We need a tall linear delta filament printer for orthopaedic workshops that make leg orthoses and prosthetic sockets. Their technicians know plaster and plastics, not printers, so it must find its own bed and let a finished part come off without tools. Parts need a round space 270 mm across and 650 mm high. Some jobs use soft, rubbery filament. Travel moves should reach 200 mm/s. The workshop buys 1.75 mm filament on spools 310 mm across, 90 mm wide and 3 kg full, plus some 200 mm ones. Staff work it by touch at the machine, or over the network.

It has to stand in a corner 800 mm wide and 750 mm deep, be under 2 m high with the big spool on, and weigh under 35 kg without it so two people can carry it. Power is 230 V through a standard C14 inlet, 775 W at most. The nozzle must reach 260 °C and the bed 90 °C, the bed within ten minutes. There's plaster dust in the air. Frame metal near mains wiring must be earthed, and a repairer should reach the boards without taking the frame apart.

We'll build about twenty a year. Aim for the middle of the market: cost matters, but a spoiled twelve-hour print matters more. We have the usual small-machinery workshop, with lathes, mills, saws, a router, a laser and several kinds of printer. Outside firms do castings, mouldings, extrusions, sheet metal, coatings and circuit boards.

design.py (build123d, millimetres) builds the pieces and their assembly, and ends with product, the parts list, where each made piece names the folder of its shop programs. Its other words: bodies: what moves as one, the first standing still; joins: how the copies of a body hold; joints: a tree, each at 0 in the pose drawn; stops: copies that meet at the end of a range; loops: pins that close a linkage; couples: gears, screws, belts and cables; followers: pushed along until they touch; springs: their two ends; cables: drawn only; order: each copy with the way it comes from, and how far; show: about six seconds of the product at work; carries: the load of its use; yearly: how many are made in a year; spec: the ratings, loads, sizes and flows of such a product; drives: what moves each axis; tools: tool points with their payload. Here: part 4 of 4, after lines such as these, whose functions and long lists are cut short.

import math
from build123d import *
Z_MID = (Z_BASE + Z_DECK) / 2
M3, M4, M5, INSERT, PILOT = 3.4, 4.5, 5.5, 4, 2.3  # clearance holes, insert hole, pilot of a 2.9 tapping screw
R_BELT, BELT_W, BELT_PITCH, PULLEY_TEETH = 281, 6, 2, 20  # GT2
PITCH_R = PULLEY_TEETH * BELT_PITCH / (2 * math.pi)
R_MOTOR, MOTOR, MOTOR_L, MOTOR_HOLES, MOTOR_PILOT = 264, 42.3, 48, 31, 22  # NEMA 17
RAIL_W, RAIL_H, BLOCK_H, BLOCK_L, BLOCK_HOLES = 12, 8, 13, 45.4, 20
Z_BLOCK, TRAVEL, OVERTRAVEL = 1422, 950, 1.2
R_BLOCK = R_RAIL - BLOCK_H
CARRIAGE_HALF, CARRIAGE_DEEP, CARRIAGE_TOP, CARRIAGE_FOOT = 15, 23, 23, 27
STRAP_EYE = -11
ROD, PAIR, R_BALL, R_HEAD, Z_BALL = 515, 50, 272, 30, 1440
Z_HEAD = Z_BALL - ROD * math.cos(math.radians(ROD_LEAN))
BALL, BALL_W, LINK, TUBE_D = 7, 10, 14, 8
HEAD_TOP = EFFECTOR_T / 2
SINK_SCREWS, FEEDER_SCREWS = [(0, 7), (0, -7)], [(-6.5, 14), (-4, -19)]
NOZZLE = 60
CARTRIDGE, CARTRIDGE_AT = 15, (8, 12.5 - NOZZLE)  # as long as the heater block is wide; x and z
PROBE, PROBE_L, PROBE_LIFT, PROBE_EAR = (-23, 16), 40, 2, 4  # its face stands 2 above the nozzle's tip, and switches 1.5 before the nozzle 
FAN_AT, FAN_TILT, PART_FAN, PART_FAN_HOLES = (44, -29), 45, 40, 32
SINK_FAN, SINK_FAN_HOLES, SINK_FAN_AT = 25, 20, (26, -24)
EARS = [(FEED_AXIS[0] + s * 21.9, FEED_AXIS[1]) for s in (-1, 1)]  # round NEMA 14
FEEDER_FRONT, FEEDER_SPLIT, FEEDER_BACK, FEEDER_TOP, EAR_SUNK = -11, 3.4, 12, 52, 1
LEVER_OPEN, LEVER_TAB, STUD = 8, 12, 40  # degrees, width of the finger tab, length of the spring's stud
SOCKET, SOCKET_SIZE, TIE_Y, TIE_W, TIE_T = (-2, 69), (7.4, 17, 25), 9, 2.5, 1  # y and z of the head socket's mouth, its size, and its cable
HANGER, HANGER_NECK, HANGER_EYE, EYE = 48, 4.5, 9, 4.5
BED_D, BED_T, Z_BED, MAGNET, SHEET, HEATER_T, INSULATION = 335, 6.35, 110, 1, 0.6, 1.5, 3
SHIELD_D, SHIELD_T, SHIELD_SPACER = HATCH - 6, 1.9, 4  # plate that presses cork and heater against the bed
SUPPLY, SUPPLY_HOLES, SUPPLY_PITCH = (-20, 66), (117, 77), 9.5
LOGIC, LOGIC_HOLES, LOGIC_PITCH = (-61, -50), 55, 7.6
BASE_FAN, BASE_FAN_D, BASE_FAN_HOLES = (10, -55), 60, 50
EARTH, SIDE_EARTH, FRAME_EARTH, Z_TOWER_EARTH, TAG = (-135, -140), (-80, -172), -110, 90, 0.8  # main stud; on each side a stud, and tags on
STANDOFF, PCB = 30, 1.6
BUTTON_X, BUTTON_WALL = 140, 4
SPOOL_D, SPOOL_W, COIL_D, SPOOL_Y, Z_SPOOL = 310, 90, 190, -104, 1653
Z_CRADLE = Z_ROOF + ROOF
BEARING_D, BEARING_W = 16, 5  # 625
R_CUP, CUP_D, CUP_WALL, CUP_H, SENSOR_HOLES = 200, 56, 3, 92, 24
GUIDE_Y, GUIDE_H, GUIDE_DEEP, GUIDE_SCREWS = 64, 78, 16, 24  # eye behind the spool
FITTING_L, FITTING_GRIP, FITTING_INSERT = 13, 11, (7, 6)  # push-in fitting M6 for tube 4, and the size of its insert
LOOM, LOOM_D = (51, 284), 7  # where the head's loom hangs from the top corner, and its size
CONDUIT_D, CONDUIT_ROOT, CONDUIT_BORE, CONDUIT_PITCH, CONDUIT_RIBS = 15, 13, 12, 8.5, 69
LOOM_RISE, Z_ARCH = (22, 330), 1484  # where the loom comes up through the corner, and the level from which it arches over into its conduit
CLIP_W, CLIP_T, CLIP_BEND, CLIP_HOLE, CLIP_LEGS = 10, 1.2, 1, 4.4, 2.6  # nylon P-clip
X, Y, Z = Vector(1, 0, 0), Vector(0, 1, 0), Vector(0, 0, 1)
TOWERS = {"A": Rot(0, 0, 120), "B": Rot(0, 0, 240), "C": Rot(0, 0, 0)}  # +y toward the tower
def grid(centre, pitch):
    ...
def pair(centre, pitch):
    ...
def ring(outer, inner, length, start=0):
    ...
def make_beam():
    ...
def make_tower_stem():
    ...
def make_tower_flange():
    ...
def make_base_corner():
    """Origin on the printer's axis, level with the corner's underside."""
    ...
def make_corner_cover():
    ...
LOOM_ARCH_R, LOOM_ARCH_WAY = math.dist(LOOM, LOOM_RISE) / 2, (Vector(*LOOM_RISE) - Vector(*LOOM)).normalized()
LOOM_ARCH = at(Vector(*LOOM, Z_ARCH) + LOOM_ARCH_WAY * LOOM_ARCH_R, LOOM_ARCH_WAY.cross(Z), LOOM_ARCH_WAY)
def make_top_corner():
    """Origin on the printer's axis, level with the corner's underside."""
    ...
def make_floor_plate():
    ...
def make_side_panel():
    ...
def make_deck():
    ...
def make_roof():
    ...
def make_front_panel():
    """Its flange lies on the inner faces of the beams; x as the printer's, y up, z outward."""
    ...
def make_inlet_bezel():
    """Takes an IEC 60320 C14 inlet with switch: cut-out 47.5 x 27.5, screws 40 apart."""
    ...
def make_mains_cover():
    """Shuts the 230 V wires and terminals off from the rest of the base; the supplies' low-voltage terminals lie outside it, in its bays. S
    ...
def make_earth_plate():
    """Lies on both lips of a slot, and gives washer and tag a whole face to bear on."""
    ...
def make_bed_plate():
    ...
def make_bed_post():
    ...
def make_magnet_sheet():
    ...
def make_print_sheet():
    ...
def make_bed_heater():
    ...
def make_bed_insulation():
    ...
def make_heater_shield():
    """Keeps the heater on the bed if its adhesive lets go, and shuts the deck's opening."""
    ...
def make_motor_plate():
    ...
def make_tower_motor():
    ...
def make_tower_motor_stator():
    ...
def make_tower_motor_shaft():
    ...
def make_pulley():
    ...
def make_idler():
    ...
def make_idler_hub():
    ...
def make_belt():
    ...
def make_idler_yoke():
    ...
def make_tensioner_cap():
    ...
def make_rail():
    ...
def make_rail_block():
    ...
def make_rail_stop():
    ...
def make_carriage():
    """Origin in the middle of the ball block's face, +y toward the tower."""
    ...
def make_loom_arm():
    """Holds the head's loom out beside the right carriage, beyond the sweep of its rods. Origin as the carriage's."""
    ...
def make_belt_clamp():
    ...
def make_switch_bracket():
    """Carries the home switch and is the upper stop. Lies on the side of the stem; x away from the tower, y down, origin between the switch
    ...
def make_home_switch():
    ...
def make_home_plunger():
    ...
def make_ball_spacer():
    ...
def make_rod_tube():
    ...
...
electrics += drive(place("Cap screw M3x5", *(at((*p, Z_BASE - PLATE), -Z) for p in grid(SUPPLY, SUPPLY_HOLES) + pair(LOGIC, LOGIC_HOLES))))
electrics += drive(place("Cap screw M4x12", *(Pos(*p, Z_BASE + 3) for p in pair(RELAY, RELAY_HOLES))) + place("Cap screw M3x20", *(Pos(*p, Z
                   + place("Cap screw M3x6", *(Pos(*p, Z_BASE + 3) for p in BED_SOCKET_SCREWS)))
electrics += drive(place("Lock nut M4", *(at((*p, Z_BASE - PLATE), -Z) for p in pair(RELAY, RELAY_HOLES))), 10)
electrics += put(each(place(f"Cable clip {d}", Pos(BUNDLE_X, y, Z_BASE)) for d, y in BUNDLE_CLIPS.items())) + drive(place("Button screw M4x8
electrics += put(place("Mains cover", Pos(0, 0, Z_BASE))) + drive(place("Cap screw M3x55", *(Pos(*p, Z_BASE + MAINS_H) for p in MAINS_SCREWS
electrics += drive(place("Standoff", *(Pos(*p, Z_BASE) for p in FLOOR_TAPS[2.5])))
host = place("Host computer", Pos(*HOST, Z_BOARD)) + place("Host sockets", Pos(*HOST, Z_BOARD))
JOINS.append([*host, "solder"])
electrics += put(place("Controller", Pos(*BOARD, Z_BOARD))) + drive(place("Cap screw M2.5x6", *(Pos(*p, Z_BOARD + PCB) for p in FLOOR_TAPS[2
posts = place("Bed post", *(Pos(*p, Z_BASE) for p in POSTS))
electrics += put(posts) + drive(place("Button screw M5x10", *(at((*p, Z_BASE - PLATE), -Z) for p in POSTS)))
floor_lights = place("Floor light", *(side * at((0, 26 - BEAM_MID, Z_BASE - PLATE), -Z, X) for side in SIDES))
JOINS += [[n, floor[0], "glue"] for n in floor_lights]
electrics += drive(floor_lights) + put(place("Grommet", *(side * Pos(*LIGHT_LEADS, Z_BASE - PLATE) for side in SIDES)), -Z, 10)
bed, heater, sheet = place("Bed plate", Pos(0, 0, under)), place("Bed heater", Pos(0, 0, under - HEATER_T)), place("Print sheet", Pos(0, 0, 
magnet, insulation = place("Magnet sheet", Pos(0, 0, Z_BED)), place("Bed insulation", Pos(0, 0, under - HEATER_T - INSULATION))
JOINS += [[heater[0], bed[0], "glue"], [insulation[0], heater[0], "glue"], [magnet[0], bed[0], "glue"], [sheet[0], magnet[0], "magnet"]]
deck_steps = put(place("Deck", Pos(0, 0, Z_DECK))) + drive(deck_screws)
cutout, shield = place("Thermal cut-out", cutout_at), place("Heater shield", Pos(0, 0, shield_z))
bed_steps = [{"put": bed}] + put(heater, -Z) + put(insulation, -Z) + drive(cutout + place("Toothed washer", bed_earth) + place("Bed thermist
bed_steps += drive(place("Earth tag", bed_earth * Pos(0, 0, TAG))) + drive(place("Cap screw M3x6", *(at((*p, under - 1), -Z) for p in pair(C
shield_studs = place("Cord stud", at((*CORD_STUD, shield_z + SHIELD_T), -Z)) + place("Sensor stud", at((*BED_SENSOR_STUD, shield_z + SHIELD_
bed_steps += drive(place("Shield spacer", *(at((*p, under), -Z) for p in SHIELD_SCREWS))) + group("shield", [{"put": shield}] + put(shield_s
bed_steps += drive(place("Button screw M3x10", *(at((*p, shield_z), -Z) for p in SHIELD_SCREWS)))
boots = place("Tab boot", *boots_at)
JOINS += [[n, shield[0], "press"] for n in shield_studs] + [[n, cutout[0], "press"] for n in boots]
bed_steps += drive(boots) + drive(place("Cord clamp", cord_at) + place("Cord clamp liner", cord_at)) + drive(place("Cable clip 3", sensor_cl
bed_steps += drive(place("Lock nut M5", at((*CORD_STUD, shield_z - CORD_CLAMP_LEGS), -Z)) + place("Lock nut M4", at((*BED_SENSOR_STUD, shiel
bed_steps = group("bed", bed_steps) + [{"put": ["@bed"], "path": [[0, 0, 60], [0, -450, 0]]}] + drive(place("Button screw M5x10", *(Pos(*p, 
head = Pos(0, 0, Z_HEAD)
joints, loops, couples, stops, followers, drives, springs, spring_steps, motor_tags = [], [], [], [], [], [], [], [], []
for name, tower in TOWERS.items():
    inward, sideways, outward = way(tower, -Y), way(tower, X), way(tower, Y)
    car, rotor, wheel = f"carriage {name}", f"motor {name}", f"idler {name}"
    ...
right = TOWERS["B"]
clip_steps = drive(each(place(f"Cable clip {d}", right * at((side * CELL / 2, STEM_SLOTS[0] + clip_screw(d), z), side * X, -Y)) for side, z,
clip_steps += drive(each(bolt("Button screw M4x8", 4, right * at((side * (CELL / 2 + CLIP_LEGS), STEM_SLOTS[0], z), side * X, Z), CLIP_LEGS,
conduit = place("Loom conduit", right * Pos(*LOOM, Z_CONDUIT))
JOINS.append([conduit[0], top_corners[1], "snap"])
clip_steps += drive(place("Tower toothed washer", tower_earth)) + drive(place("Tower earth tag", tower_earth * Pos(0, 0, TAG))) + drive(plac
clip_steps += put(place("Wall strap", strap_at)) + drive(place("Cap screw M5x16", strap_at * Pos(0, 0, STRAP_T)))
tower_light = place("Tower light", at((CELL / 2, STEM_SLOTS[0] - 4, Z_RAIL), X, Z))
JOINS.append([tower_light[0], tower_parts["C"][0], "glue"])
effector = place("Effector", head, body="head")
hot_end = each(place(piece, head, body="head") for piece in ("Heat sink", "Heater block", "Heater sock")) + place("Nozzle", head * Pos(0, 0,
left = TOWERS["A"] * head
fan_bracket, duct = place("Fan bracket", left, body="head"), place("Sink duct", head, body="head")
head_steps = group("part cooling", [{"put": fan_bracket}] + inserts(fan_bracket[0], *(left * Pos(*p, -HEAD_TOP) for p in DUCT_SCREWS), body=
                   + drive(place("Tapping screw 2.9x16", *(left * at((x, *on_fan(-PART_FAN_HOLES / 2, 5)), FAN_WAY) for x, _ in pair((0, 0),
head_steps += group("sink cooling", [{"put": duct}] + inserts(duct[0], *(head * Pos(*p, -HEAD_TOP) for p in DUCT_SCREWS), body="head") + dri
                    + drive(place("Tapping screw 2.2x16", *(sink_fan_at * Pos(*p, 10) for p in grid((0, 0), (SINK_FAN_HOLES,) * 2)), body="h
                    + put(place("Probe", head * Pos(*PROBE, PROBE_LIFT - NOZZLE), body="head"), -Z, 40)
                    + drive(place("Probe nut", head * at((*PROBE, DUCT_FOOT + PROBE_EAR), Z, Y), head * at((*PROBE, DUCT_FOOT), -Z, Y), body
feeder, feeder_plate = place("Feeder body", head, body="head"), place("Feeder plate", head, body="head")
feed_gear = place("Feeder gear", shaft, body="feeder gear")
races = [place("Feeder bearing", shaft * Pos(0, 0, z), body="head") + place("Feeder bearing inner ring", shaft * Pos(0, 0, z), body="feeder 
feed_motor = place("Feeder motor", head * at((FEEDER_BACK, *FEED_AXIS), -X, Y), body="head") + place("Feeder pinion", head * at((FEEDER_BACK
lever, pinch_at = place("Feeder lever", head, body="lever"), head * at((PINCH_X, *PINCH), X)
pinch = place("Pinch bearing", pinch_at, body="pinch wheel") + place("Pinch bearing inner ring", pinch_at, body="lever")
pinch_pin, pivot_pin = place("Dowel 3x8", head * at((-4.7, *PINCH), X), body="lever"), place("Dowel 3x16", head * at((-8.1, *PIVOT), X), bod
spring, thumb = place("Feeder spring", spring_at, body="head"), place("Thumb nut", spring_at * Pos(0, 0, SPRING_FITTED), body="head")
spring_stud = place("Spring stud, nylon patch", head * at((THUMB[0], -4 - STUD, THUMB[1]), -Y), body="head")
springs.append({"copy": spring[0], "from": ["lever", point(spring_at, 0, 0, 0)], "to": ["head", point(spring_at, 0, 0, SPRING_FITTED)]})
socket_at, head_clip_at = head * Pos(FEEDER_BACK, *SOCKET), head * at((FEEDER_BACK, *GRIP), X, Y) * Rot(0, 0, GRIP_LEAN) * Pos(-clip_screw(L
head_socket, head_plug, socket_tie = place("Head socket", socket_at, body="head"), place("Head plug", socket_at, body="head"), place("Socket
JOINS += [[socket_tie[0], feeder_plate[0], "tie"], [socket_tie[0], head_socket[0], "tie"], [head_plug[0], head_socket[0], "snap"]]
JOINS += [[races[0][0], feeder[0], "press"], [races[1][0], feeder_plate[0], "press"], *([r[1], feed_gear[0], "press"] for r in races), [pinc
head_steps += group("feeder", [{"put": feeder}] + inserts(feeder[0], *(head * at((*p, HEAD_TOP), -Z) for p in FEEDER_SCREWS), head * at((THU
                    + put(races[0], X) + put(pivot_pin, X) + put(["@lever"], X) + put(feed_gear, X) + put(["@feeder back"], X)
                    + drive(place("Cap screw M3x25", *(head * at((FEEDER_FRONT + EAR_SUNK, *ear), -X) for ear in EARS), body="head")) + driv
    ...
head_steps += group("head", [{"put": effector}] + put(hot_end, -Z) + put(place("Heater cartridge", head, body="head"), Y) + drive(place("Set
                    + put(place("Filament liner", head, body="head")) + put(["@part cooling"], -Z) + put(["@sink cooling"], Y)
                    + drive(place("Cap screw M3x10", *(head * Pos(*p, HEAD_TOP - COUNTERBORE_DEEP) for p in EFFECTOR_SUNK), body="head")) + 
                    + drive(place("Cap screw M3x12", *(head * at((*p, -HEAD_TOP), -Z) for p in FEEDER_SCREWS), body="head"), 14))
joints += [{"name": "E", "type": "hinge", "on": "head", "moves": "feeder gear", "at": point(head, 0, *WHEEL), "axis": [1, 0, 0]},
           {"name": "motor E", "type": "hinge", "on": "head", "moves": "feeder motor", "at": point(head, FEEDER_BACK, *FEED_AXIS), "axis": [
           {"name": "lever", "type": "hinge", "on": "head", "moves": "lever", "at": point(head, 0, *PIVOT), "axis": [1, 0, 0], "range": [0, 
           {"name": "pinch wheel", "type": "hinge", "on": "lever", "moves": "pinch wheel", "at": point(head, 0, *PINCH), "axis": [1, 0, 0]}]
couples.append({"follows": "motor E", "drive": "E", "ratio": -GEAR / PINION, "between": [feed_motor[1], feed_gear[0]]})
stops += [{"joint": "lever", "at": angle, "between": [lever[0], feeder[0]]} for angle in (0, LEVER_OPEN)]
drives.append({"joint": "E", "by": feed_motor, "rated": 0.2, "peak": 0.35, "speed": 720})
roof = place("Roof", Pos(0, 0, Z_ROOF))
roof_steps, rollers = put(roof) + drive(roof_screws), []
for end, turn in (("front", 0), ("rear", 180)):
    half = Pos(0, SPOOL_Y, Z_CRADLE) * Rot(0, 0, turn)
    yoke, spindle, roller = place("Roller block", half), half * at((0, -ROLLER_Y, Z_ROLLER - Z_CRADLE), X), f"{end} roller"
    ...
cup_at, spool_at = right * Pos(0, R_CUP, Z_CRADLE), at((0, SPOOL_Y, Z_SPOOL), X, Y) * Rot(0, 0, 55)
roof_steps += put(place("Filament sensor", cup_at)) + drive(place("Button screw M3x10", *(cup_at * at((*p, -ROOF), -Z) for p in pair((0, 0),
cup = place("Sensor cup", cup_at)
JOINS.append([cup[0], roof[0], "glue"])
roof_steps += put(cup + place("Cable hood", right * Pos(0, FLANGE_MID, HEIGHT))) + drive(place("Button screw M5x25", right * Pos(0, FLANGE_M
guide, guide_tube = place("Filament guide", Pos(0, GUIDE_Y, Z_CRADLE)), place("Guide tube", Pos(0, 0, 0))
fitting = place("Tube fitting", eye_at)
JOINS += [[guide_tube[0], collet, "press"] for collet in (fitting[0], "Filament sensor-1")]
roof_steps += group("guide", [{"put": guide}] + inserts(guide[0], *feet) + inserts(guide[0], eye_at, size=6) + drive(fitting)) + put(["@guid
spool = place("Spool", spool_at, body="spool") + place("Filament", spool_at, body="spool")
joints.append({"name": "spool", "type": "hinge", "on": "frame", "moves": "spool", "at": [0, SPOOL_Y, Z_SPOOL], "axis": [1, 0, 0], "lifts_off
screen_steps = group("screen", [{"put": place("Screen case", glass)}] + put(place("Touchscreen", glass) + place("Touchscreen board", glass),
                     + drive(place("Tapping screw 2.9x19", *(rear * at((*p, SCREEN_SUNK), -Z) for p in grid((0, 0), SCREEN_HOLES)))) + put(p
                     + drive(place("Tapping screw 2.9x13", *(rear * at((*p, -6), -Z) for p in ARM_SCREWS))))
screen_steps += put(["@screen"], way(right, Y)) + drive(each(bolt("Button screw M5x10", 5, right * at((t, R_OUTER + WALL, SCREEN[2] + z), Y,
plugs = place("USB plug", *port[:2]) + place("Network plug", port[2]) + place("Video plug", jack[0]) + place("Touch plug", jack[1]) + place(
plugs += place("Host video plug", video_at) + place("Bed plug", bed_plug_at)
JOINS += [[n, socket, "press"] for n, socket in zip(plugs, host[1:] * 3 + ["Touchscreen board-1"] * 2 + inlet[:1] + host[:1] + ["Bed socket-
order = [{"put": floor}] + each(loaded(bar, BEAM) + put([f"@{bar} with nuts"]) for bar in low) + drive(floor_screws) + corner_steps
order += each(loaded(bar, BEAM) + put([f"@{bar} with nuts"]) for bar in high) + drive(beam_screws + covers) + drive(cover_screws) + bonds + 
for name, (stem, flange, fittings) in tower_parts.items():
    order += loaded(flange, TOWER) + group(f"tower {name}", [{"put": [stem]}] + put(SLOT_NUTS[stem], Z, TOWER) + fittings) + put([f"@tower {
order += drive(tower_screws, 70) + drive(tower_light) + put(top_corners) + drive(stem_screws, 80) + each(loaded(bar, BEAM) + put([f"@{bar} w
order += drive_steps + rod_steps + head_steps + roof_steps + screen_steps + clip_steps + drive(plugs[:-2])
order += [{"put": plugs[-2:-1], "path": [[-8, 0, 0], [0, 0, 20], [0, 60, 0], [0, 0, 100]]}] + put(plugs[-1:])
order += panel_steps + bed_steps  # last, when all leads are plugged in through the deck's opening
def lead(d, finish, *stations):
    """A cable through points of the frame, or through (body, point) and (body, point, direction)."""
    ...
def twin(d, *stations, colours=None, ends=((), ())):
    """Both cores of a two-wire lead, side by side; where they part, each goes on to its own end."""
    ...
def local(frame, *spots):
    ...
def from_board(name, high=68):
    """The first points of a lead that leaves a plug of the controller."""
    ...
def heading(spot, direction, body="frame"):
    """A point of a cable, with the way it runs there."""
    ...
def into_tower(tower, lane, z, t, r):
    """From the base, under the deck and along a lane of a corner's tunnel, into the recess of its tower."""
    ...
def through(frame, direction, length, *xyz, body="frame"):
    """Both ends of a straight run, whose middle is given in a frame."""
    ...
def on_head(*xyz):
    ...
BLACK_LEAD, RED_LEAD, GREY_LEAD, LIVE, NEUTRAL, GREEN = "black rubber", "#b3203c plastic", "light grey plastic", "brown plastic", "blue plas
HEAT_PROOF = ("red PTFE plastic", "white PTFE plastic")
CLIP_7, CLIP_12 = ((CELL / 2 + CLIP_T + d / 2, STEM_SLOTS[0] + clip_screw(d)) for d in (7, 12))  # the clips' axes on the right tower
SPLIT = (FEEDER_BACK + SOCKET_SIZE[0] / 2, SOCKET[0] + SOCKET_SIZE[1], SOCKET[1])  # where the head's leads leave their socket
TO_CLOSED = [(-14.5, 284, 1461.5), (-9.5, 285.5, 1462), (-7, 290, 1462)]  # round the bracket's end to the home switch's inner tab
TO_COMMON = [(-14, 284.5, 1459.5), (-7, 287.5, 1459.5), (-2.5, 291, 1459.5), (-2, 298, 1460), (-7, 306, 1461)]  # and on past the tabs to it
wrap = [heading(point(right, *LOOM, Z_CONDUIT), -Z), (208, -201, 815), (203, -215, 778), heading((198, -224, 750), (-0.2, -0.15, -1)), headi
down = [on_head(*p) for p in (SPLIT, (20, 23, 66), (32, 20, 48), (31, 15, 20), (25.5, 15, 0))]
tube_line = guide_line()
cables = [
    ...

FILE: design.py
    # Head loom: up the tower, over the corner and down its conduit. From the conduit's end it hangs in a loop, 930 long, to the arm on the carriage; this loop lies
    # outside the rods' sweep and the bed, and rolls down as the carriage does. From the arm it arches to the front rod, runs down it in three ties, and bows out to the feeder
    lead(LOOM_D, BLACK_LEAD, heading(from_board("motor E")[0], Z), heading((153, -135, 80), X), *into_tower(right, 19, 85, CLIP_12[0], CLIP_12[1] - 2.5),
         *local(right, (CLIP_12[0], CLIP_12[1] - 2.5, 735), (*CLIP_7, 800), (*CLIP_7, 1425), (*LOOM_RISE, 1462)),
         *(heading(point(right * LOOM_ARCH * Rot(0, 0, turn), LOOM_ARCH_R, 0, 0), way(right * LOOM_ARCH * Rot(0, 0, turn), Y)) for turn in range(0, 181, 45)),
         *wrap, heading((152, -200, 751), (-0.1, 0, 1)), heading((146, -204, 815), Z), *through(arm_clip_at, Y, CLIP_W, 0, 0, CLIP_T + LOOM_D / 2, body="carriage B"),
         heading(point(right, 47, 236, 1457), way(right, Vector(-0.76, -0.65, 0)), "carriage B"), heading(point(right, 19, 210, 1412), -Z, "rod B2"),
         *(heading(point(tie, (TUBE_D + LOOM_D) / 2, 0, 0), way(tie, -Z), "rod B2") for tie in ties_at[::-1]),
         heading(point(head, 72, -114, 136), (-0.55, 0, -0.85), "rod B2"),
         *through(head_clip_at, -Y, CLIP_W, 0, 0, CLIP_T + LOOM_D / 2, body="head"), heading(point(head, SPLIT[0], SOCKET[0] - 7, SOCKET[1]), Y, "head")),
    *(lead(2.2, RED_LEAD, *from_board(name), (118, -124, 76), (153, -135, 80), point(right, 19, 245, 85)) for name in ("heater", "part fan", "sink fan", "head sensor", "probe")),  # pairs that join the loom
    lead(CONDUIT_D, BLACK_LEAD, *wrap),  # spiral wrap
    lead(4, RED_LEAD, *down[:2], on_head(33, 17, 58), on_head(37, 5, 49), on_head(FEEDER_BACK + 17, 0, 44)),
    *twin(1.8, *down, on_head(22, 18, -30), on_head(16, 20, -44), on_head(CARTRIDGE_AT[0], 15, CARTRIDGE_AT[1]), on_head(CARTRIDGE_AT[0], CARTRIDGE / 2, CARTRIDGE_AT[1]), colours=HEAT_PROOF),
    *twin(1, *down, on_head(22, 12, -30), on_head(21, -10, -42), on_head(8, -18, -44), on_head(-3, -9, -44), colours=HEAT_PROOF),
    *twin(1.2, *down, on_head(21, 23, -12), on_head(SINK_FAN / 2, 30, -16)),
    lead(3, BLACK_LEAD, down[0], on_head(10, 23, 64), on_head(-14, 22, 52), on_head(-23, 17, 20), on_head(-24.5, 16, 0), on_head(*PROBE, PROBE_LIFT + PROBE_L + 3 - NOZZLE)),
    *twin(1.2, down[0], on_head(10, 22, 62), on_head(-14, 19, 52), on_head(-23, 15, 15), on_head(-25.5, 15, 0), on_head(-31, 2, -12), ("head", point(left, 0, *on_fan(-20, 3)))),
    lead(1.75, "black plastic", (0, SPOOL_Y + 8, Z_SPOOL - COIL_D / 2), (0, GUIDE_Y - GUIDE_DEEP / 2, Z_CRADLE + GUIDE_H), *(("frame", tuple(tube_line @ (k / 20)), tuple(tube_line % (k / 20))) for k in range(21)),
         point(cup_at, 0, 0, -10), (156, -80, 1370), (128, -62, 1298),
         (76, -42, 1279), (36, -22, 1232), (*on_head(0, 0, FEEDER_TOP + HANGER), (0, 0, -1)), on_head(0, 0, 10 - NOZZLE)),
]
for (name, tower), (motor_way, home_way) in zip(TOWERS.items(), (([(0, -80, 84), (-140, -90, 74)], (-60, -90, 86)), ([(150, -85, 80)], (150, -97, 86)), ([(60, 90, 80)], (-10, 90, 86)))):
    cables += [lead(4, BLACK_LEAD, *from_board(f"motor {name}"), *motor_way, *local(tower, (0, 196, 50), (0, 208, 22), (0, R_MOTOR - MOTOR_L + 4, Z_MID - MOTOR / 2 - 5))),
               *twin(1.4, *from_board(f"home {name}"), home_way, *into_tower(tower, -27, 86, -20, 345),
                    *local(tower, (-20, 353.5, 150), (-20, 353.5, 800), (-20, 353.5, 1400), (-19, 345, 1435), (-19, 326, 1461), (-19, 295, 1461)), ends=[local(tower, *core) for core in (TO_CLOSED, TO_COMMON)]),
               lead(0.6, BLACK_LEAD, (f"carriage {name}", point(tower, PITCH_R, R_BELT, Z_BLOCK - CARRIAGE_FOOT)), point(tower, PITCH_R, R_BELT, Z_MID + 20), (f"motor {name}", point(tower, PITCH_R, R_BELT, Z_MID))),
               # A loop of silicone tube 7 x 6, stretched by a tenth, pulls with about 3 N from each carriage and bears the feeder's weight.
               *(lead(7, "#c9d8df plastic", (f"carriage {name}", point(tower, s * 5, R_BLOCK - CARRIAGE_DEEP - 9, Z_BLOCK + STRAP_EYE)), ("head", point(tower * head, s * 2, HANGER_EYE + 5, FEEDER_TOP + HANGER + 8 * s - 2))) for s in (-1, 1))]


def copies(piece, shape):
    return [spot * shape for spot in PLACES[piece]]


if __name__ == "__main__":
    assembly = Compound(children=[
        *copies("Beam", make_beam()),  # Beam
        *copies("Tower stem", make_tower_stem()),  # Tower stem
        *copies("Tower flange", make_tower_flange()),  # Tower flange
        *copies("Base corner", make_base_corner()),  # Base corner
        *copies("Top corner", make_top_corner()),  # Top corner
        *copies("Corner cover", make_corner_cover()),  # Corner cover
        *copies("Floor plate", make_floor_plate()),  # Floor plate
        *copies("Side panel", make_side_panel()),  # Side panel
        *copies("Motor plate", make_motor_plate()),  # Motor plate
        *copies("Deck", make_deck()),  # Deck
        *copies("Roof", make_roof()),  # Roof
        *copies("Sensor cup", make_sensor_cup()),  # Sensor cup
        *copies("Front panel", make_front_panel()),  # Front panel
        *copies("Inlet bezel", make_inlet_bezel()),  # Inlet bezel
        *copies("Mains cover", make_mains_cover()),  # Mains cover
        *copies("Earth plate", make_earth_plate()),  # Earth plate
        *copies("Bed plate", make_bed_plate()),  # Bed plate
        *copies("Bed post", make_bed_post()),  # Bed post
        *copies("Heater shield", make_heater_shield()),  # Heater shield
        *copies("Idler yoke", make_idler_yoke()),  # Idler yoke
        *copies("Tensioner cap", make_tensioner_cap()),  # Tensioner cap
        *copies("Rail stop", make_rail_stop()),  # Rail stop
        *copies("Carriage", make_carriage()),  # Carriage
        *copies("Loom arm", make_loom_arm()),  # Loom arm
        *copies("Belt clamp", make_belt_clamp()),  # Belt clamp
        *copies("Switch bracket", make_switch_bracket()),  # Switch bracket
        *copies("Ball spacer", make_ball_spacer()),  # Ball spacer
        *copies("Rod ferrule", make_rod_ferrule()),  # Rod ferrule
        *copies("Effector", make_effector()),  # Effector
        *copies("Fan bracket", make_fan_bracket()),  # Fan bracket
        *copies("Sink duct", make_sink_duct()),  # Sink duct
        *copies("Feeder body", make_feeder_body()),  # Feeder body
        *copies("Feeder plate", make_feeder_plate()),  # Feeder plate
        *copies("Feeder lever", make_feeder_lever()),  # Feeder lever
        *copies("Feeder spring", make_feeder_spring()),  # Feeder spring
        *copies("Strap hanger", make_strap_hanger()),  # Strap hanger
        *copies("Cradle band", make_cradle_band()),  # Cradle band
        *copies("Roller block", make_roller_block()),  # Roller block
        *copies("Spool roller", make_spool_roller()),  # Spool roller
        *copies("Cable hood", make_cable_hood()),  # Cable hood
        *copies("Wall strap", make_wall_strap()),  # Wall strap
        *copies("Filament guide", make_filament_guide()),  # Filament guide
        *copies("Screen case", make_screen_case()),  # Screen case
        *copies("Screen back", make_screen_back()),  # Screen back
        *copies("Screen bracket", make_screen_bracket()),  # Screen bracket
        *copies("Controller", make_controller()),  # Controller
        *copies("Tower motor", make_tower_motor()),  # Tower motor
        *copies("Tower motor stator", make_tower_motor_stator()),  # Tower motor stator
        *copies("Tower motor shaft", make_tower_motor_shaft()),  # Tower motor shaft
        *copies("Pulley", make_pulley()),  # Pulley
        *copies("Idler", make_idler()),  # Idler
        *copies("Idler hub", make_idler_hub()),  # Idler hub
        *copies("Belt", make_belt()),  # Belt
        *copies("Rail", make_rail()),  # Rail
        *copies("Rail block", make_rail_block()),  # Rail block
        *copies("Home switch", make_home_switch()),  # Home switch
        *copies("Home switch plunger", make_home_plunger()),  # Home switch plunger
        *copies("Rod tube", make_rod_tube()),  # Rod tube
        *copies("Ball link", make_ball_link()),  # Ball link
        *copies("Link ball", make_link_ball()),  # Link ball
        *copies("Rod spring", make_rod_spring()),  # Rod spring
        *copies("Heat sink", make_heat_sink()),  # Heat sink
        *copies("Heater block", make_heater_block()),  # Heater block
        *copies("Heater cartridge", make_heater_cartridge()),  # Heater cartridge
        *copies("Filament liner", make_filament_liner()),  # Filament liner
        *copies("Heater sock", make_heater_sock()),  # Heater sock
        *copies("Nozzle", make_nozzle()),  # Nozzle
        *copies("Part fan", fan(PART_FAN, 10, PART_FAN_HOLES, M3)),  # Part fan
        *copies("Sink fan", fan(SINK_FAN, 10, SINK_FAN_HOLES, 2.6)),  # Sink fan
        *copies("Base fan", fan(BASE_FAN_D, 15, BASE_FAN_HOLES, M3)),  # Base fan
        *copies("Feeder gear", make_feeder_gear()),  # Feeder gear
        *copies("Feeder motor", make_feeder_motor()),  # Feeder motor
        *copies("Feeder pinion", make_feeder_pinion()),  # Feeder pinion
        *copies("Feeder bearing", ring(8, 6.5, 2.5)),  # Feeder bearing
        *copies("Feeder bearing inner ring", ring(6.4, 5, 2.5)),  # Feeder bearing inner ring
        *copies("Pinch bearing", ring(10, 5.3, 4)),  # Pinch bearing
        *copies("Pinch bearing inner ring", ring(5.2, 3, 4)),  # Pinch bearing inner ring
        *copies("Roller bearing", ring(BEARING_D, 8.6, BEARING_W)),  # Roller bearing
        *copies("Roller bearing inner ring", ring(8.5, 5, BEARING_W)),  # Roller bearing inner ring
        *copies("Roller axle", dowel(5, 132)),  # Roller axle
        *copies("Thumb nut", make_thumb_nut()),  # Thumb nut
        *copies("Spring stud, nylon patch", ring(3, 0, STUD, -STUD)),  # Spring stud, nylon patch
        *copies("Probe", make_probe()),  # Probe
        *copies("Probe nut", nut(8, 13, 4)),  # Probe nut
        *copies("Head socket", make_head_socket()),  # Head socket
        *copies("Head plug", make_head_plug()),  # Head plug
        *copies("Socket tie", make_socket_tie()),  # Socket tie
        *copies("Loom tie", make_loom_tie()),  # Loom tie
        *copies("Loom conduit", make_loom_conduit()),  # Loom conduit
        *copies("Print sheet", make_print_sheet()),  # Print sheet
        *copies("Magnet sheet", make_magnet_sheet()),  # Magnet sheet
        *copies("Bed heater", make_bed_heater()),  # Bed heater
        *copies("Bed thermistor", make_bed_thermistor()),  # Bed thermistor
        *copies("Grommet", make_grommet()),  # Grommet
        *copies("Washer M5", ring(10, 5.3, 1)),  # Washer M5
        *copies("Thermal cut-out", make_thermal_cutout()),  # Thermal cut-out
        *copies("Tab boot", make_tab_boot()),  # Tab boot
        *copies("Cord clamp", make_cord_clamp()),  # Cord clamp
        *copies("Cord clamp liner", make_cord_clamp_liner()),  # Cord clamp liner
        *copies("Cord stud", dowel(5, 12)),  # Cord stud
        *copies("Sensor stud", dowel(4, 12)),  # Sensor stud
        *copies("Spool", make_spool()),  # Spool
        *copies("Filament", make_filament()),  # Filament
        *copies("Filament sensor", make_filament_sensor()),  # Filament sensor
        *copies("Tube fitting", make_tube_fitting()),  # Tube fitting
        *copies("Guide tube", make_guide_tube()),  # Guide tube
        *copies("Touchscreen", make_screen()),  # Touchscreen
        *copies("Touchscreen board", make_screen_board()),  # Touchscreen board
        *copies("Host computer", make_host()),  # Host computer
        *copies("Host sockets", make_host_sockets()),  # Host sockets
        *copies("Power supply", supply((159, 97, 30), 17, 7, SUPPLY_PITCH, grid((0, 0), SUPPLY_HOLES))),  # Power supply
        *copies("Logic supply", supply((78, 51, 28), 14, 5, LOGIC_PITCH, pair((0, 0), LOGIC_HOLES))),  # Logic supply
        *copies("Bed relay", make_relay()),  # Bed relay
        *copies("Mains inlet", make_mains_inlet()),  # Mains inlet
        *copies("Mains rocker", make_mains_rocker()),  # Mains rocker
        *copies("Inlet boot", make_inlet_boot()),  # Inlet boot
        *copies("Bed socket", make_bed_socket()),  # Bed socket
        *copies("Power button", make_power_button()),  # Power button
        *copies("Button nut", nut(7, 10, 2)),  # Button nut
        *copies("Earth tag", earth_tag(4)),  # Earth tag
        *copies("Tower earth tag", earth_tag(5)),  # Tower earth tag
        *copies("Motor earth tag", earth_tag(3)),  # Motor earth tag
        *copies("Toothed washer", ring(8, 4.3, TAG)),  # Toothed washer
        *copies("Tower toothed washer", ring(10, 5.3, TAG)),  # Tower toothed washer
        *copies("Motor toothed washer", ring(6, 3.2, TAG)),  # Motor toothed washer
        *copies("Bed insulation", make_bed_insulation()),  # Bed insulation
        *copies("Shield spacer", ring(6, 3.2, SHIELD_SPACER)),  # Shield spacer
        *copies("Cable clip 3", p_clip(3)),  # Cable clip 3
        *copies("Cable clip 6", p_clip(6)),  # Cable clip 6
        *copies("Cable clip 7", p_clip(7)),  # Cable clip 7
        *copies("Cable clip 12", p_clip(12)),  # Cable clip 12
        *copies("Inlet screw", make_inlet_screw()),  # Inlet screw
        *copies("Locked screw, nylon patch", cap_screw(3, 6)),  # Locked screw, nylon patch
        *copies("Link screw, thread lock", cap_screw(3, 20)),  # Link screw, thread lock
        *copies("Pulley set screw, thread lock", ring(3, 0, 5, -5)),  # Pulley set screw, thread lock
        *copies("Nut M2", nut(2, 4, 1.6)),  # Nut M2
        *copies("Nut M4", nut(4, 7, 3.2)),  # Nut M4
        *copies("Lock nut M4", nut(4, 7, 5)),  # Lock nut M4
        *copies("Lock nut M5", nut(5, 8, 6.2)),  # Lock nut M5
        *copies("Tower light", strip(1300, 33.3)),  # Tower light
        *copies("Floor light", strip(250, 33.3)),  # Floor light
        *copies("USB plug", plug((12, 5, 9), (15, 8, 24))),  # USB plug
        *copies("Network plug", plug((12, 8, 9), (14, 12, 24))),  # Network plug
        *copies("Video plug", plug((14, 4, 7), (20, 9, 27))),  # Video plug
        *copies("Touch plug", plug((7, 2, 6), (11, 7, 21))),  # Touch plug
        *copies("Mains plug", plug((24.4, 17, 17), (25, 18, 33))),  # Mains plug
        *copies("Host video plug", plug((6, 2.4, 6), (11, 6.5, 20))),  # Host video plug
        *copies("Bed plug", plug((20, 7, 9), (23, 10, 14))),  # Bed plug
        *copies("Foot", make_foot()),  # Foot
        *copies("Standoff", make_standoff()),  # Standoff
        *copies("Insert M3", ring(INSERT, 3, 4, -4)),  # Insert M3
        *copies("Insert M6", ring(FITTING_INSERT[0], 6, FITTING_INSERT[1], -FITTING_INSERT[1])),  # Insert M6
        *copies("Nut M5", nut(5, 8, 4.7)),  # Nut M5
        *copies("Lock nut M3", nut(3, 5.5, 4)),  # Lock nut M3
        *copies("Set screw M3x5", ring(3, 0, 5, -5)),  # Set screw M3x5
        *copies("Cap screw M2x12", cap_screw(2, 12)),  # Cap screw M2x12
        *copies("Cap screw M2.5x6", cap_screw(2.5, 6)),  # Cap screw M2.5x6
        *copies("Cap screw M3x5", cap_screw(3, 5)),  # Cap screw M3x5
        *copies("Cap screw M3x6", cap_screw(3, 6)),  # Cap screw M3x6
        *copies("Cap screw M3x8", cap_screw(3, 8)),  # Cap screw M3x8
        *copies("Cap screw M3x10", cap_screw(3, 10)),  # Cap screw M3x10
        *copies("Cap screw M3x12", cap_screw(3, 12)),  # Cap screw M3x12
        *copies("Cap screw M3x16", cap_screw(3, 16)),  # Cap screw M3x16
        *copies("Cap screw M3x20", cap_screw(3, 20)),  # Cap screw M3x20
        *copies("Cap screw M3x25", cap_screw(3, 25)),  # Cap screw M3x25

        *copies("Cap screw M3x55", cap_screw(3, 55)),  # Cap screw M3x55
        *copies("Cap screw M3x65", cap_screw(3, 65)),  # Cap screw M3x65
        *copies("Cap screw M4x6", cap_screw(4, 6)),  # Cap screw M4x6
        *copies("Cap screw M4x10", cap_screw(4, 10)),  # Cap screw M4x10
        *copies("Cap screw M4x12", cap_screw(4, 12)),  # Cap screw M4x12
        *copies("Cap screw M4x20", cap_screw(4, 20)),  # Cap screw M4x20
        *copies("Cap screw M5x10", cap_screw(5, 10)),  # Cap screw M5x10
        *copies("Cap screw M5x16", cap_screw(5, 16)),  # Cap screw M5x16
        *copies("Cap screw M5x20", cap_screw(5, 20)),  # Cap screw M5x20
        *copies("Button screw M3x8", button_screw(3, 8)),  # Button screw M3x8
        *copies("Button screw M3x10", button_screw(3, 10)),  # Button screw M3x10
        *copies("Button screw M3x12", button_screw(3, 12)),  # Button screw M3x12
        *copies("Button screw M4x8", button_screw(4, 8)),  # Button screw M4x8
        *copies("Button screw M4x12", button_screw(4, 12)),  # Button screw M4x12
        *copies("Button screw M5x10", button_screw(5, 10)),  # Button screw M5x10
        *copies("Button screw M5x25", button_screw(5, 25)),  # Button screw M5x25
        *copies("Button screw M5x30", button_screw(5, 30)),  # Button screw M5x30
        *copies("Tapping screw 2.2x13", tapping_screw(2.2, 13)),  # Tapping screw 2.2x13
        *copies("Tapping screw 2.2x16", tapping_screw(2.2, 16)),  # Tapping screw 2.2x16
        *copies("Tapping screw 2.9x13", tapping_screw(2.9, 13)),  # Tapping screw 2.9x13
        *copies("Tapping screw 2.9x16", tapping_screw(2.9, 16)),  # Tapping screw 2.9x16
        *copies("Tapping screw 2.9x19", tapping_screw(2.9, 19)),  # Tapping screw 2.9x19
        *copies("Dowel 3x8", dowel(3, 8)),  # Dowel 3x8
        *copies("Dowel 3x16", dowel(3, 16)),  # Dowel 3x16
        *copies("Dowel 5x20", dowel(5, 20)),  # Dowel 5x20
        *copies("Slot nut M3", slot_nut(3)),  # Slot nut M3
        *copies("Slot nut M4", slot_nut(4)),  # Slot nut M4
        *copies("Slot nut M5", slot_nut(5)),  # Slot nut M5
        *copies("Earthing slot nut", slot_nut(4)),  # Earthing slot nut
    ])


def made(folder, material, finish):
    return {"folder": folder, "material": material, "finish": finish}


def unit(name, material, finish, grams, *threads, **more):
    return {"bought": name, "material": material, "finish": finish, "grams": grams, **({"threads": list(threads)} if threads else {}), **more}


def thread(d, start, end, male=False):
    return {"male": male, "d": d, "pitch": {2.5: 0.45, 3: 0.5, 4: 0.7, 5: 0.8, 6: 1, 7: 0.75, 8: 1}[d], "from": list(start), "to": list(end)}


PROFILE, SHEET_METAL, ALLOY = ("aluminium 6063-T6", "black anodised"), ("aluminium 5052-H32", "black anodised"), ("aluminium 6061-T6", "aluminium")
BLACK, GREY, PALE, CLEAR = ("ASA", "#26272a plastic"), ("ASA", "#3d4046 plastic"), ("ASA", "#d5dade plastic"), ("acrylic", "clear")
FIREPROOF = ("ABS V0", BLACK[1])
STEPPER = "stepper motor NEMA 17, 42 x 48, 0.9 degree, 0.55 N m, 2 A"
PANCAKE = "round stepper motor NEMA 14, 36 x 17, 0.1 N m, 1 A, with pinion of 10 teeth"
GUIDE = "profile rail MGN12, 1340 long, with block MGN12H, 3.72 kN"
IDLER = "GT2 idler, 20 teeth, with two ball bearings, bore 5"
SWITCH = "microswitch 20 x 10 x 6.4 with plunger, home switch"
SWIVEL = "ball link with M4 stud, ball 7, bore 3, tilts 28 degrees"
HOT_END = "all-metal hot end for 1.75 filament, with 100 k thermistor and nozzle 0.8"
FILAMENT = "filament spool 310 x 90, bore 52, part used"
DISPLAY = "7 inch HDMI touchscreen, 5 V 3 W"
COMPUTER = "single-board computer 85 x 56, 5 V 3 A"
INLET = "mains inlet C14 with fuse 6.3 A and lit two-pole rocker switch, 250 V 10 A"
CORD_CLAMP = "steel P-clip 7 mm with silicone liner, 12 wide, M5, DIN 3016"
STANDARDS = {"Cap screw ": "ISO4762 ", "Button screw ": "ISO7380 ", "Tapping screw ": "TAPPING ", "Dowel ": "ISO2338 "}


def head_at(x, y, z):
    """The carriages' positions that move the nozzle by x, y and z from home."""
    reach = {name: math.dist(point(tower, 0, R_BALL - R_HEAD, 0)[:2], (x, y)) for name, tower in TOWERS.items()}
    return {name: round(Z_HEAD + z + math.sqrt(ROD ** 2 - r ** 2) - Z_BALL, 2) for name, r in reach.items()}


FIRST_LAYER = Z_BED + MAGNET + SHEET + 0.5 - (Z_HEAD - NOZZLE)
PAID_OUT = round(math.degrees(-FIRST_LAYER / (COIL_D / 2)))
oval = [(110 * math.cos(k * math.pi / 12), 90 * math.sin(k * math.pi / 12)) for k in range(25)]
show = [{"light": True, "seconds": 0.1}, {"move": {**head_at(*oval[0], FIRST_LAYER), "spool": PAID_OUT}, "seconds": 3}]
show += [{"move": {**head_at(*oval[k], FIRST_LAYER), "E": 60 * k, "spool": PAID_OUT + 2.5 * k}, "seconds": 0.12, "steady": True} for k in range(1, 25)]
show += [{"move": head_at(0, 0, FIRST_LAYER + 120), "seconds": 0.8}]

product = {
    "name": "Linear delta 3D printer",
    "yearly": 20,
    "pieces": {
        "Beam": made("beam", *PROFILE),
        "Tower stem": made("tower_stem", *PROFILE),
        "Tower flange": made("tower_flange", *PROFILE),
        "Base corner": made("base_corner", *BLACK),
        "Top corner": made("top_corner", *GREY),
        "Corner cover": made("corner_cover", *BLACK),
        "Floor plate": made("floor_plate", *SHEET_METAL),
        "Side panel": made("side_panel", *FIREPROOF),
        "Motor plate": made("motor_plate", "aluminium 5052-H32", "aluminium"),  # bare, to earth the motor's face
        "Deck": made("deck", "PC V0", "clear"),
        "Roof": made("roof", *CLEAR),
        "Sensor cup": made("sensor_cup", *CLEAR),
        "Front panel": made("front_panel", *FIREPROOF),
        "Inlet bezel": made("inlet_bezel", "ABS V0", "light grey plastic"),
        "Mains cover": made("mains_cover", *FIREPROOF),
        "Earth plate": made("earth_plate", "aluminium 5052-H32", "aluminium"),
        "Bed plate": made("bed_plate", *ALLOY),
        "Bed post": made("bed_post", "stainless steel 303", "stainless steel"),
        "Heater shield": made("heater_shield", "aluminium 5052-H32", "aluminium"),
        "Idler yoke": made("idler_yoke", *BLACK),
        "Tensioner cap": made("tensioner_cap", *BLACK),
        "Rail stop": made("rail_stop", *BLACK),
        "Carriage": made("carriage", *BLACK),
        "Loom arm": made("loom_arm", *PALE),
        "Belt clamp": made("belt_clamp", *BLACK),
        "Switch bracket": made("switch_bracket", *BLACK),
        "Ball spacer": made("ball_spacer", *ALLOY),
        "Rod ferrule": made("rod_ferrule", "aluminium 6061-T6", "black anodised"),
        "Effector": made("effector", *ALLOY),
        "Fan bracket": made("fan_bracket", *BLACK),
        "Sink duct": made("sink_duct", *BLACK),
        "Feeder body": made("feeder_body", *PALE),
        "Feeder plate": made("feeder_plate", *PALE),
        "Feeder lever": made("feeder_lever", *PALE),
        "Feeder spring": made("feeder_spring", "stainless steel 304", "stainless steel"),
        "Strap hanger": made("strap_hanger", *PALE),
        "Cradle band": made("cradle_band", "aluminium 5052-H32", "aluminium"),
        "Roller block": made("roller_block", *BLACK),
        "Spool roller": made("spool_roller", "acetal (POM)", "black plastic"),
        "Cable hood": made("cable_hood", *GREY),
        "Wall strap": made("wall_strap", "stainless steel 304", "stainless steel"),
        "Filament guide": made("filament_guide", *PALE),
        "Screen case": made("screen_case", *GREY),
        "Screen back": made("screen_back", *GREY),
        "Screen bracket": made("screen_bracket", *BLACK),
        "Controller": made("controller", "FR4", "red plastic"),
        "Tower motor": unit(STEPPER, "aluminium", "aluminium", 54, *(thread(3, (*p, 0), (*p, -4.5)) for p in grid((0, 0), (MOTOR_HOLES,) * 2))),
        "Tower motor stator": unit(STEPPER, "laminated steel", "black paint", 312),
        "Tower motor shaft": unit(STEPPER, "stainless steel 303", "ground steel", 4.5),
        "Pulley": unit("GT2 toothed pulley, 20 teeth, 2 mm pitch, bore 5", "aluminium", "aluminium", 6, thread(3, (2.5, 0, 3.5), (8, 0, 3.5)), thread(3, (0, 2.5, 3.5), (0, 8, 3.5))),
        "Idler": unit(IDLER, "aluminium", "aluminium", 3),
        "Idler hub": unit(IDLER, "bearing steel", "ground steel", 1.5),
        "Belt": unit("GT2 toothed belt, 2 mm pitch, 6 wide, glass cords, 2900 long", "rubber", "black rubber", 21, flexible=True),
        "Rail": unit(GUIDE, "bearing steel", "ground steel", 870),
        "Rail block": unit(GUIDE, "bearing steel", "ground steel", 54, *(thread(3, (*p, BLOCK_H), (*p, BLOCK_H - 3.5)) for p in grid((0, 0), (BLOCK_HOLES,) * 2))),
        "Home switch": unit(SWITCH, "pbt", "black plastic", 1.6),
        "Home switch plunger": unit(SWITCH, "pbt", "red plastic", 0.02),
        "Rod tube": unit("carbon fibre tube 8 x 6, cut to 462", "carbon fibre", "black plastic", 16),
        "Ball link": unit(SWIVEL, "PA6-GF30", "black plastic", 1.4, thread(4, (0, 0, LINK), (0, 0, LINK + 9), male=True)),
        "Link ball": unit(SWIVEL, "bearing steel", "chrome", 1.1),
        "Rod spring": unit("extension spring 0.8 x 8 x 37 with two hooks, 8 N at 56", "spring steel", "steel", 2.2, flexible=True),
        "Heat sink": unit(HOT_END, "aluminium", "aluminium", 16, *(thread(3, (*p, -HEAD_TOP), (*p, -HEAD_TOP - 7)) for p in SINK_SCREWS)),
        "Heater block": unit(HOT_END, "aluminium", "aluminium", 8, thread(3, (11, 0, CARTRIDGE_AT[1]), (14, 0, CARTRIDGE_AT[1]))),
        "Heater cartridge": unit("heater cartridge, 6 across and 15 long, 24 V 40 W", "stainless steel 304", "stainless steel", 2.5),
        "Filament liner": unit("PTFE tube 4 x 2, guide bush of the filament", "PTFE", "white plastic", 0.2),
        "Heater sock": unit(HOT_END, "silicone", "red rubber", 2.5),
        "Nozzle": unit(HOT_END, "brass", "brass", 3),
        "Part fan": unit("axial fan 40 x 10, 24 V 1.5 W", "pbt", "black plastic", 14),
        "Sink fan": unit("axial fan 25 x 10, 24 V 1 W", "pbt", "black plastic", 6),
        "Base fan": unit("axial fan 60 x 15, 24 V 2 W", "pbt", "black plastic", 35),
        "Feeder gear": unit("feeder gear set: 50 teeth, module 0.5, with hardened drive wheel 8 on a shaft 5", "steel", "steel", 8),
        "Feeder motor": unit(PANCAKE, "laminated steel", "black paint", 78, *(thread(3, (*p, 0), (*p, -3)) for p in pair((0, 0), EARS[1][0] - EARS[0][0]))),
        "Feeder pinion": unit(PANCAKE, "steel", "steel", 1.4),
        "Feeder bearing": unit("ball bearing MR85, 5 x 8 x 2.5", "bearing steel", "steel", 0.3),
        "Feeder bearing inner ring": unit("ball bearing MR85, 5 x 8 x 2.5", "bearing steel", "steel", 0.2),
        "Pinch bearing": {"bought": "BEARING 623"},
        "Pinch bearing inner ring": {"bought": "BEARING 623"},
        "Roller bearing": {"bought": "BEARING 625"},
        "Roller bearing inner ring": {"bought": "BEARING 625"},
        "Roller axle": unit("ground steel shaft 5 h6 x 132", "steel", "ground steel", 20),
        "Thumb nut": {"bought": "DIN466 M3"},
        "Spring stud, nylon patch": {"bought": "ROD M3x40"},
        "Probe": unit("inductive proximity sensor M8 x 1, 4 mm, 10 to 30 V, NPN open collector, normally closed, 100 C", "brass", "nickel", 9, thread(8, (0, 0, 4), (0, 0, PROBE_L), male=True)),
        "Probe nut": {"bought": "ISO4035 M8x1"},
        "Head socket": unit("Micro-Fit 3.0 wire-to-wire socket, 16 ways, 5 A", "pa6", "black plastic", 3),
        "Head plug": unit("Micro-Fit 3.0 keyed plug with latch, 16 ways, 5 A", "pa6", "black plastic", 2),
        "Socket tie": unit("nylon cable tie 2.5 x 100", "pa6", "black plastic", 0.3, flexible=True),
        "Loom tie": unit("nylon cable tie 2.5 x 100", "pa6", "black plastic", 0.3, flexible=True),
        "Loom conduit": unit("slit corrugated conduit 15 x 12, cut to 587", "PP", "black plastic", 18, flexible=True),
        "Print sheet": unit("spring steel print sheet 333 with tab and PEI coat", "spring steel", "#1d2024 paint", 375),
        "Magnet sheet": unit("flexible magnet sheet 333, self-adhesive, 130 C", "magnet rubber", "black rubber", 310),
        "Bed heater": unit("silicone heating mat 334, 230 V 500 W, self-adhesive", "silicone", "#b5533c rubber", 190),
        "Bed thermistor": unit("NTC thermistor 100 k in an M3 stud", "brass", "brass", 1.4, thread(3, (0, 0, 0), (0, 0, -5), male=True)),
        "Grommet": unit("rubber grommet for a hole of 8, bore 5", "rubber", "black rubber", 0.2),
        "Washer M5": {"bought": "ISO7089 M5"},
        "Thermal cut-out": unit("bimetal thermal cut-out 120 C, 250 V 10 A, manual reset", "phenolic", "black plastic", 6),
        "Tab boot": unit("fully insulated flag receptacle 6.3 x 0.8 with latch, 250 V 16 A, 150 C", "pa66", "white plastic", 1.2),
        "Cord clamp": unit(CORD_CLAMP, "mild steel", "zinc steel", 4.7),
        "Cord clamp liner": unit(CORD_CLAMP, "silicone", "black rubber", 0.8, flexible=True),
        "Cord stud": {"bought": "STUD M5x12"},
        "Sensor stud": {"bought": "STUD M4x12"},
        "Spool": unit(FILAMENT, "PS", "#34363b plastic", 620, prop=True),
        "Filament": unit(FILAMENT, "PP", "black plastic", 650, prop=True),
        "Filament sensor": unit("filament run-out and motion sensor, 3.3 V", "ABS", "light grey plastic", 40, *(thread(3, (*p, 0), (*p, 7)) for p in pair((0, 0), SENSOR_HOLES))),
        "Tube fitting": unit("push-in fitting M6 for tube 4", "brass", "brass", 5, thread(6, (0, 0, 0), (0, 0, -5), male=True)),
        "Guide tube": unit("PTFE tube 4 x 2.5, cut to 400", "PTFE", "white plastic", 6.5, flexible=True),
        "Touchscreen": unit(DISPLAY, "glass", "#27506b plastic", 190),
        "Touchscreen board": unit(DISPLAY, "FR4", "blue plastic", 70),
        "Host computer": unit(COMPUTER, "FR4", "green plastic", 28),
        "Host sockets": unit(COMPUTER, "steel", "steel", 18),
        "Power supply": unit("switching power supply in a case, 230 V to 24 V 150 W", "aluminium", "aluminium", 480, *(thread(3, (*p, 0), (*p, 2.5)) for p in grid((0, 0), SUPPLY_HOLES))),
        "Logic supply": unit("switching power supply in a case, 230 V to 5 V 25 W", "aluminium", "aluminium", 170, *(thread(3, (*p, 0), (*p, 2.5)) for p in pair((0, 0), LOGIC_HOLES))),
        "Bed relay": unit("solid-state relay 230 V 10 A, control 3 to 32 V DC, finger-safe terminals IP20", "potted plastic", "white plastic", 103),
        "Mains inlet": unit(INLET, "pa6", "black plastic", 28),
        "Mains rocker": unit(INLET, "pc", "red plastic", 1.5),
        "Inlet boot": unit("insulating boot for a switched C14 inlet", "PVC", "black plastic", 9),
        "Bed socket": unit("keyed three-pole socket on a mounting foot, 250 V 15 A, finger-safe, earth makes first", "pa6", "white plastic", 6),
        "Power button": unit("push button M7, momentary, 30 V 0.5 A", "pa6", "red plastic", 2, thread(7, (0, 0, -BUTTON_WALL), (0, 0, 3), male=True)),
        "Button nut": unit("panel nut M7 x 0.75", "brass", "nickel", 0.7, thread(7, (0, 0, 0), (0, 0, 2))),
        "Earth tag": unit("ring terminal 4, earth", "brass", "tin", 0.5),
        "Tower earth tag": unit("ring terminal 5, earth", "brass", "tin", 0.7),
        "Motor earth tag": unit("ring terminal 3, earth", "brass", "tin", 0.4),
        "Toothed washer": unit("toothed lock washer DIN 6798 A 4.3", "spring steel", "zinc steel", 0.2),
        "Tower toothed washer": unit("toothed lock washer DIN 6798 A 5.3", "spring steel", "zinc steel", 0.3),
        "Motor toothed washer": unit("toothed lock washer DIN 6798 A 3.2", "spring steel", "zinc steel", 0.1),
        "Shield spacer": unit("round spacer for M3, 6 across, 4 long", "aluminium", "aluminium", 0.2),
        "Bed insulation": unit("cork mat 320 x 3, faced with aluminium foil, self-adhesive", "cork", "aluminium", 60),
        "Cable clip 3": unit("heat-stabilised nylon P-clip 3 mm, 10 wide, M4, black, 125 C", "pa66", "black plastic", 0.5, flexible=True),
        "Cable clip 6": unit("nylon P-clip 6 mm, 10 wide, M4, black", "pa6", "black plastic", 0.6, flexible=True),
        "Cable clip 7": unit("nylon P-clip 7 mm, 10 wide, M4, black", "pa6", "black plastic", 0.7, flexible=True),
        "Cable clip 12": unit("nylon P-clip 12 mm, 10 wide, M4, black", "pa6", "black plastic", 1, flexible=True),
        "Inlet screw": {"bought": "ISO10642 M3x8"},
        "Locked screw, nylon patch": {"bought": "ISO4762 M3x6"},
        "Link screw, thread lock": {"bought": "ISO4762 M3x20"},
        "Pulley set screw, thread lock": {"bought": "ISO4026 M3x5"},
        "Nut M2": {"bought": "ISO4032 M2"},
        "Nut M4": {"bought": "ISO4032 M4"},
        "Lock nut M4": {"bought": "ISO10511 M4"},
        "Lock nut M5": {"bought": "ISO7040 M5"},
        "Tower light": unit("LED strip 24 V 9 W, 10 wide, self-adhesive", "polyimide", "#bfe4ff plastic", 20),
        "Floor light": unit("LED strip 24 V 2 W, blue, 10 wide, self-adhesive", "polyimide", "#4a6cff plastic", 4),
        "USB plug": unit("USB A plug, moulded on its lead", "PVC", "black plastic", 5),
        "Network plug": unit("RJ45 plug, moulded on its lead", "PVC", "light grey plastic", 6),
        "Video plug": unit("HDMI plug, moulded on its lead", "PVC", "black plastic", 8),
        "Touch plug": unit("micro USB plug, moulded on its lead", "PVC", "black plastic", 3),
        "Mains plug": unit("IEC C13 connector, moulded on the mains cord", "PVC", "black plastic", 30),
        "Host video plug": unit("micro HDMI plug, moulded on its lead", "PVC", "black plastic", 3),
        "Bed plug": unit("keyed three-pole plug, 250 V 15 A", "pa6", "white plastic", 5),
        "Foot": unit("rubber foot 32 x 12 with steel washer, for M5", "rubber", "black rubber", 10),
        "Standoff": unit("brass standoff M2.5 x 30, male and female", "brass", "brass", 5, thread(2.5, (0, 0, 0), (0, 0, -5), male=True), thread(2.5, (0, 0, STANDOFF), (0, 0, STANDOFF - 7))),
        "Insert M3": {"bought": "INSERT M3x4"},
        "Insert M6": {"bought": "INSERT M6x6"},
        "Nut M5": {"bought": "ISO4032 M5"},
        "Lock nut M3": {"bought": "ISO10511 M3"},
        "Set screw M3x5": {"bought": "ISO4026 M3x5"},
        "Earthing slot nut": unit("earthing slot nut M4 with toothed shoulders and spring ball, for profile 20, slot 6", "hardened steel", "zinc steel", 2.8, thread(4, (0, 0, 1.3), (0, 0, -3.1))),
        **{f"Slot nut M{d}": unit(f"slot nut M{d} with spring ball, for profile 20, slot 6", "mild steel", "zinc steel", 2.8, thread(d, (0, 0, 1.3), (0, 0, -3.1))) for d in (3, 4, 5)},
        **{piece: {"bought": piece.replace(kind, standard)} for piece in PLACES for kind, standard in STANDARDS.items() if piece.startswith(kind)},
    },
    "bodies": {"frame": BODY["frame"], **BODY},
    "joins": JOINS,
    "joints": joints,
    "loops": loops,
    "couples": couples,
    "stops": stops,
    "followers": followers,
    "springs": springs,
    "drives": drives,
    "tools": [{"on": "Nozzle-1", "at": point(head, 0, 0, -NOZZLE), "payload_kg": 0.2}],
    "cables": cables,
    "order": order,
    "show": show,
    "carries": [{"on": ["Print sheet-1"], "newtons": 30}, {"on": rollers, "newtons": 30}],
    "spec": {"grams": 29000, "size": [None, None, Z_CRADLE + CUP_H], "volts": 230, "watts": 706, "hot": {"Heater cartridge-1": 260, "Heater block-1": 260, "Heat sink-1": 50, "Bed heater-1": 90}},
}
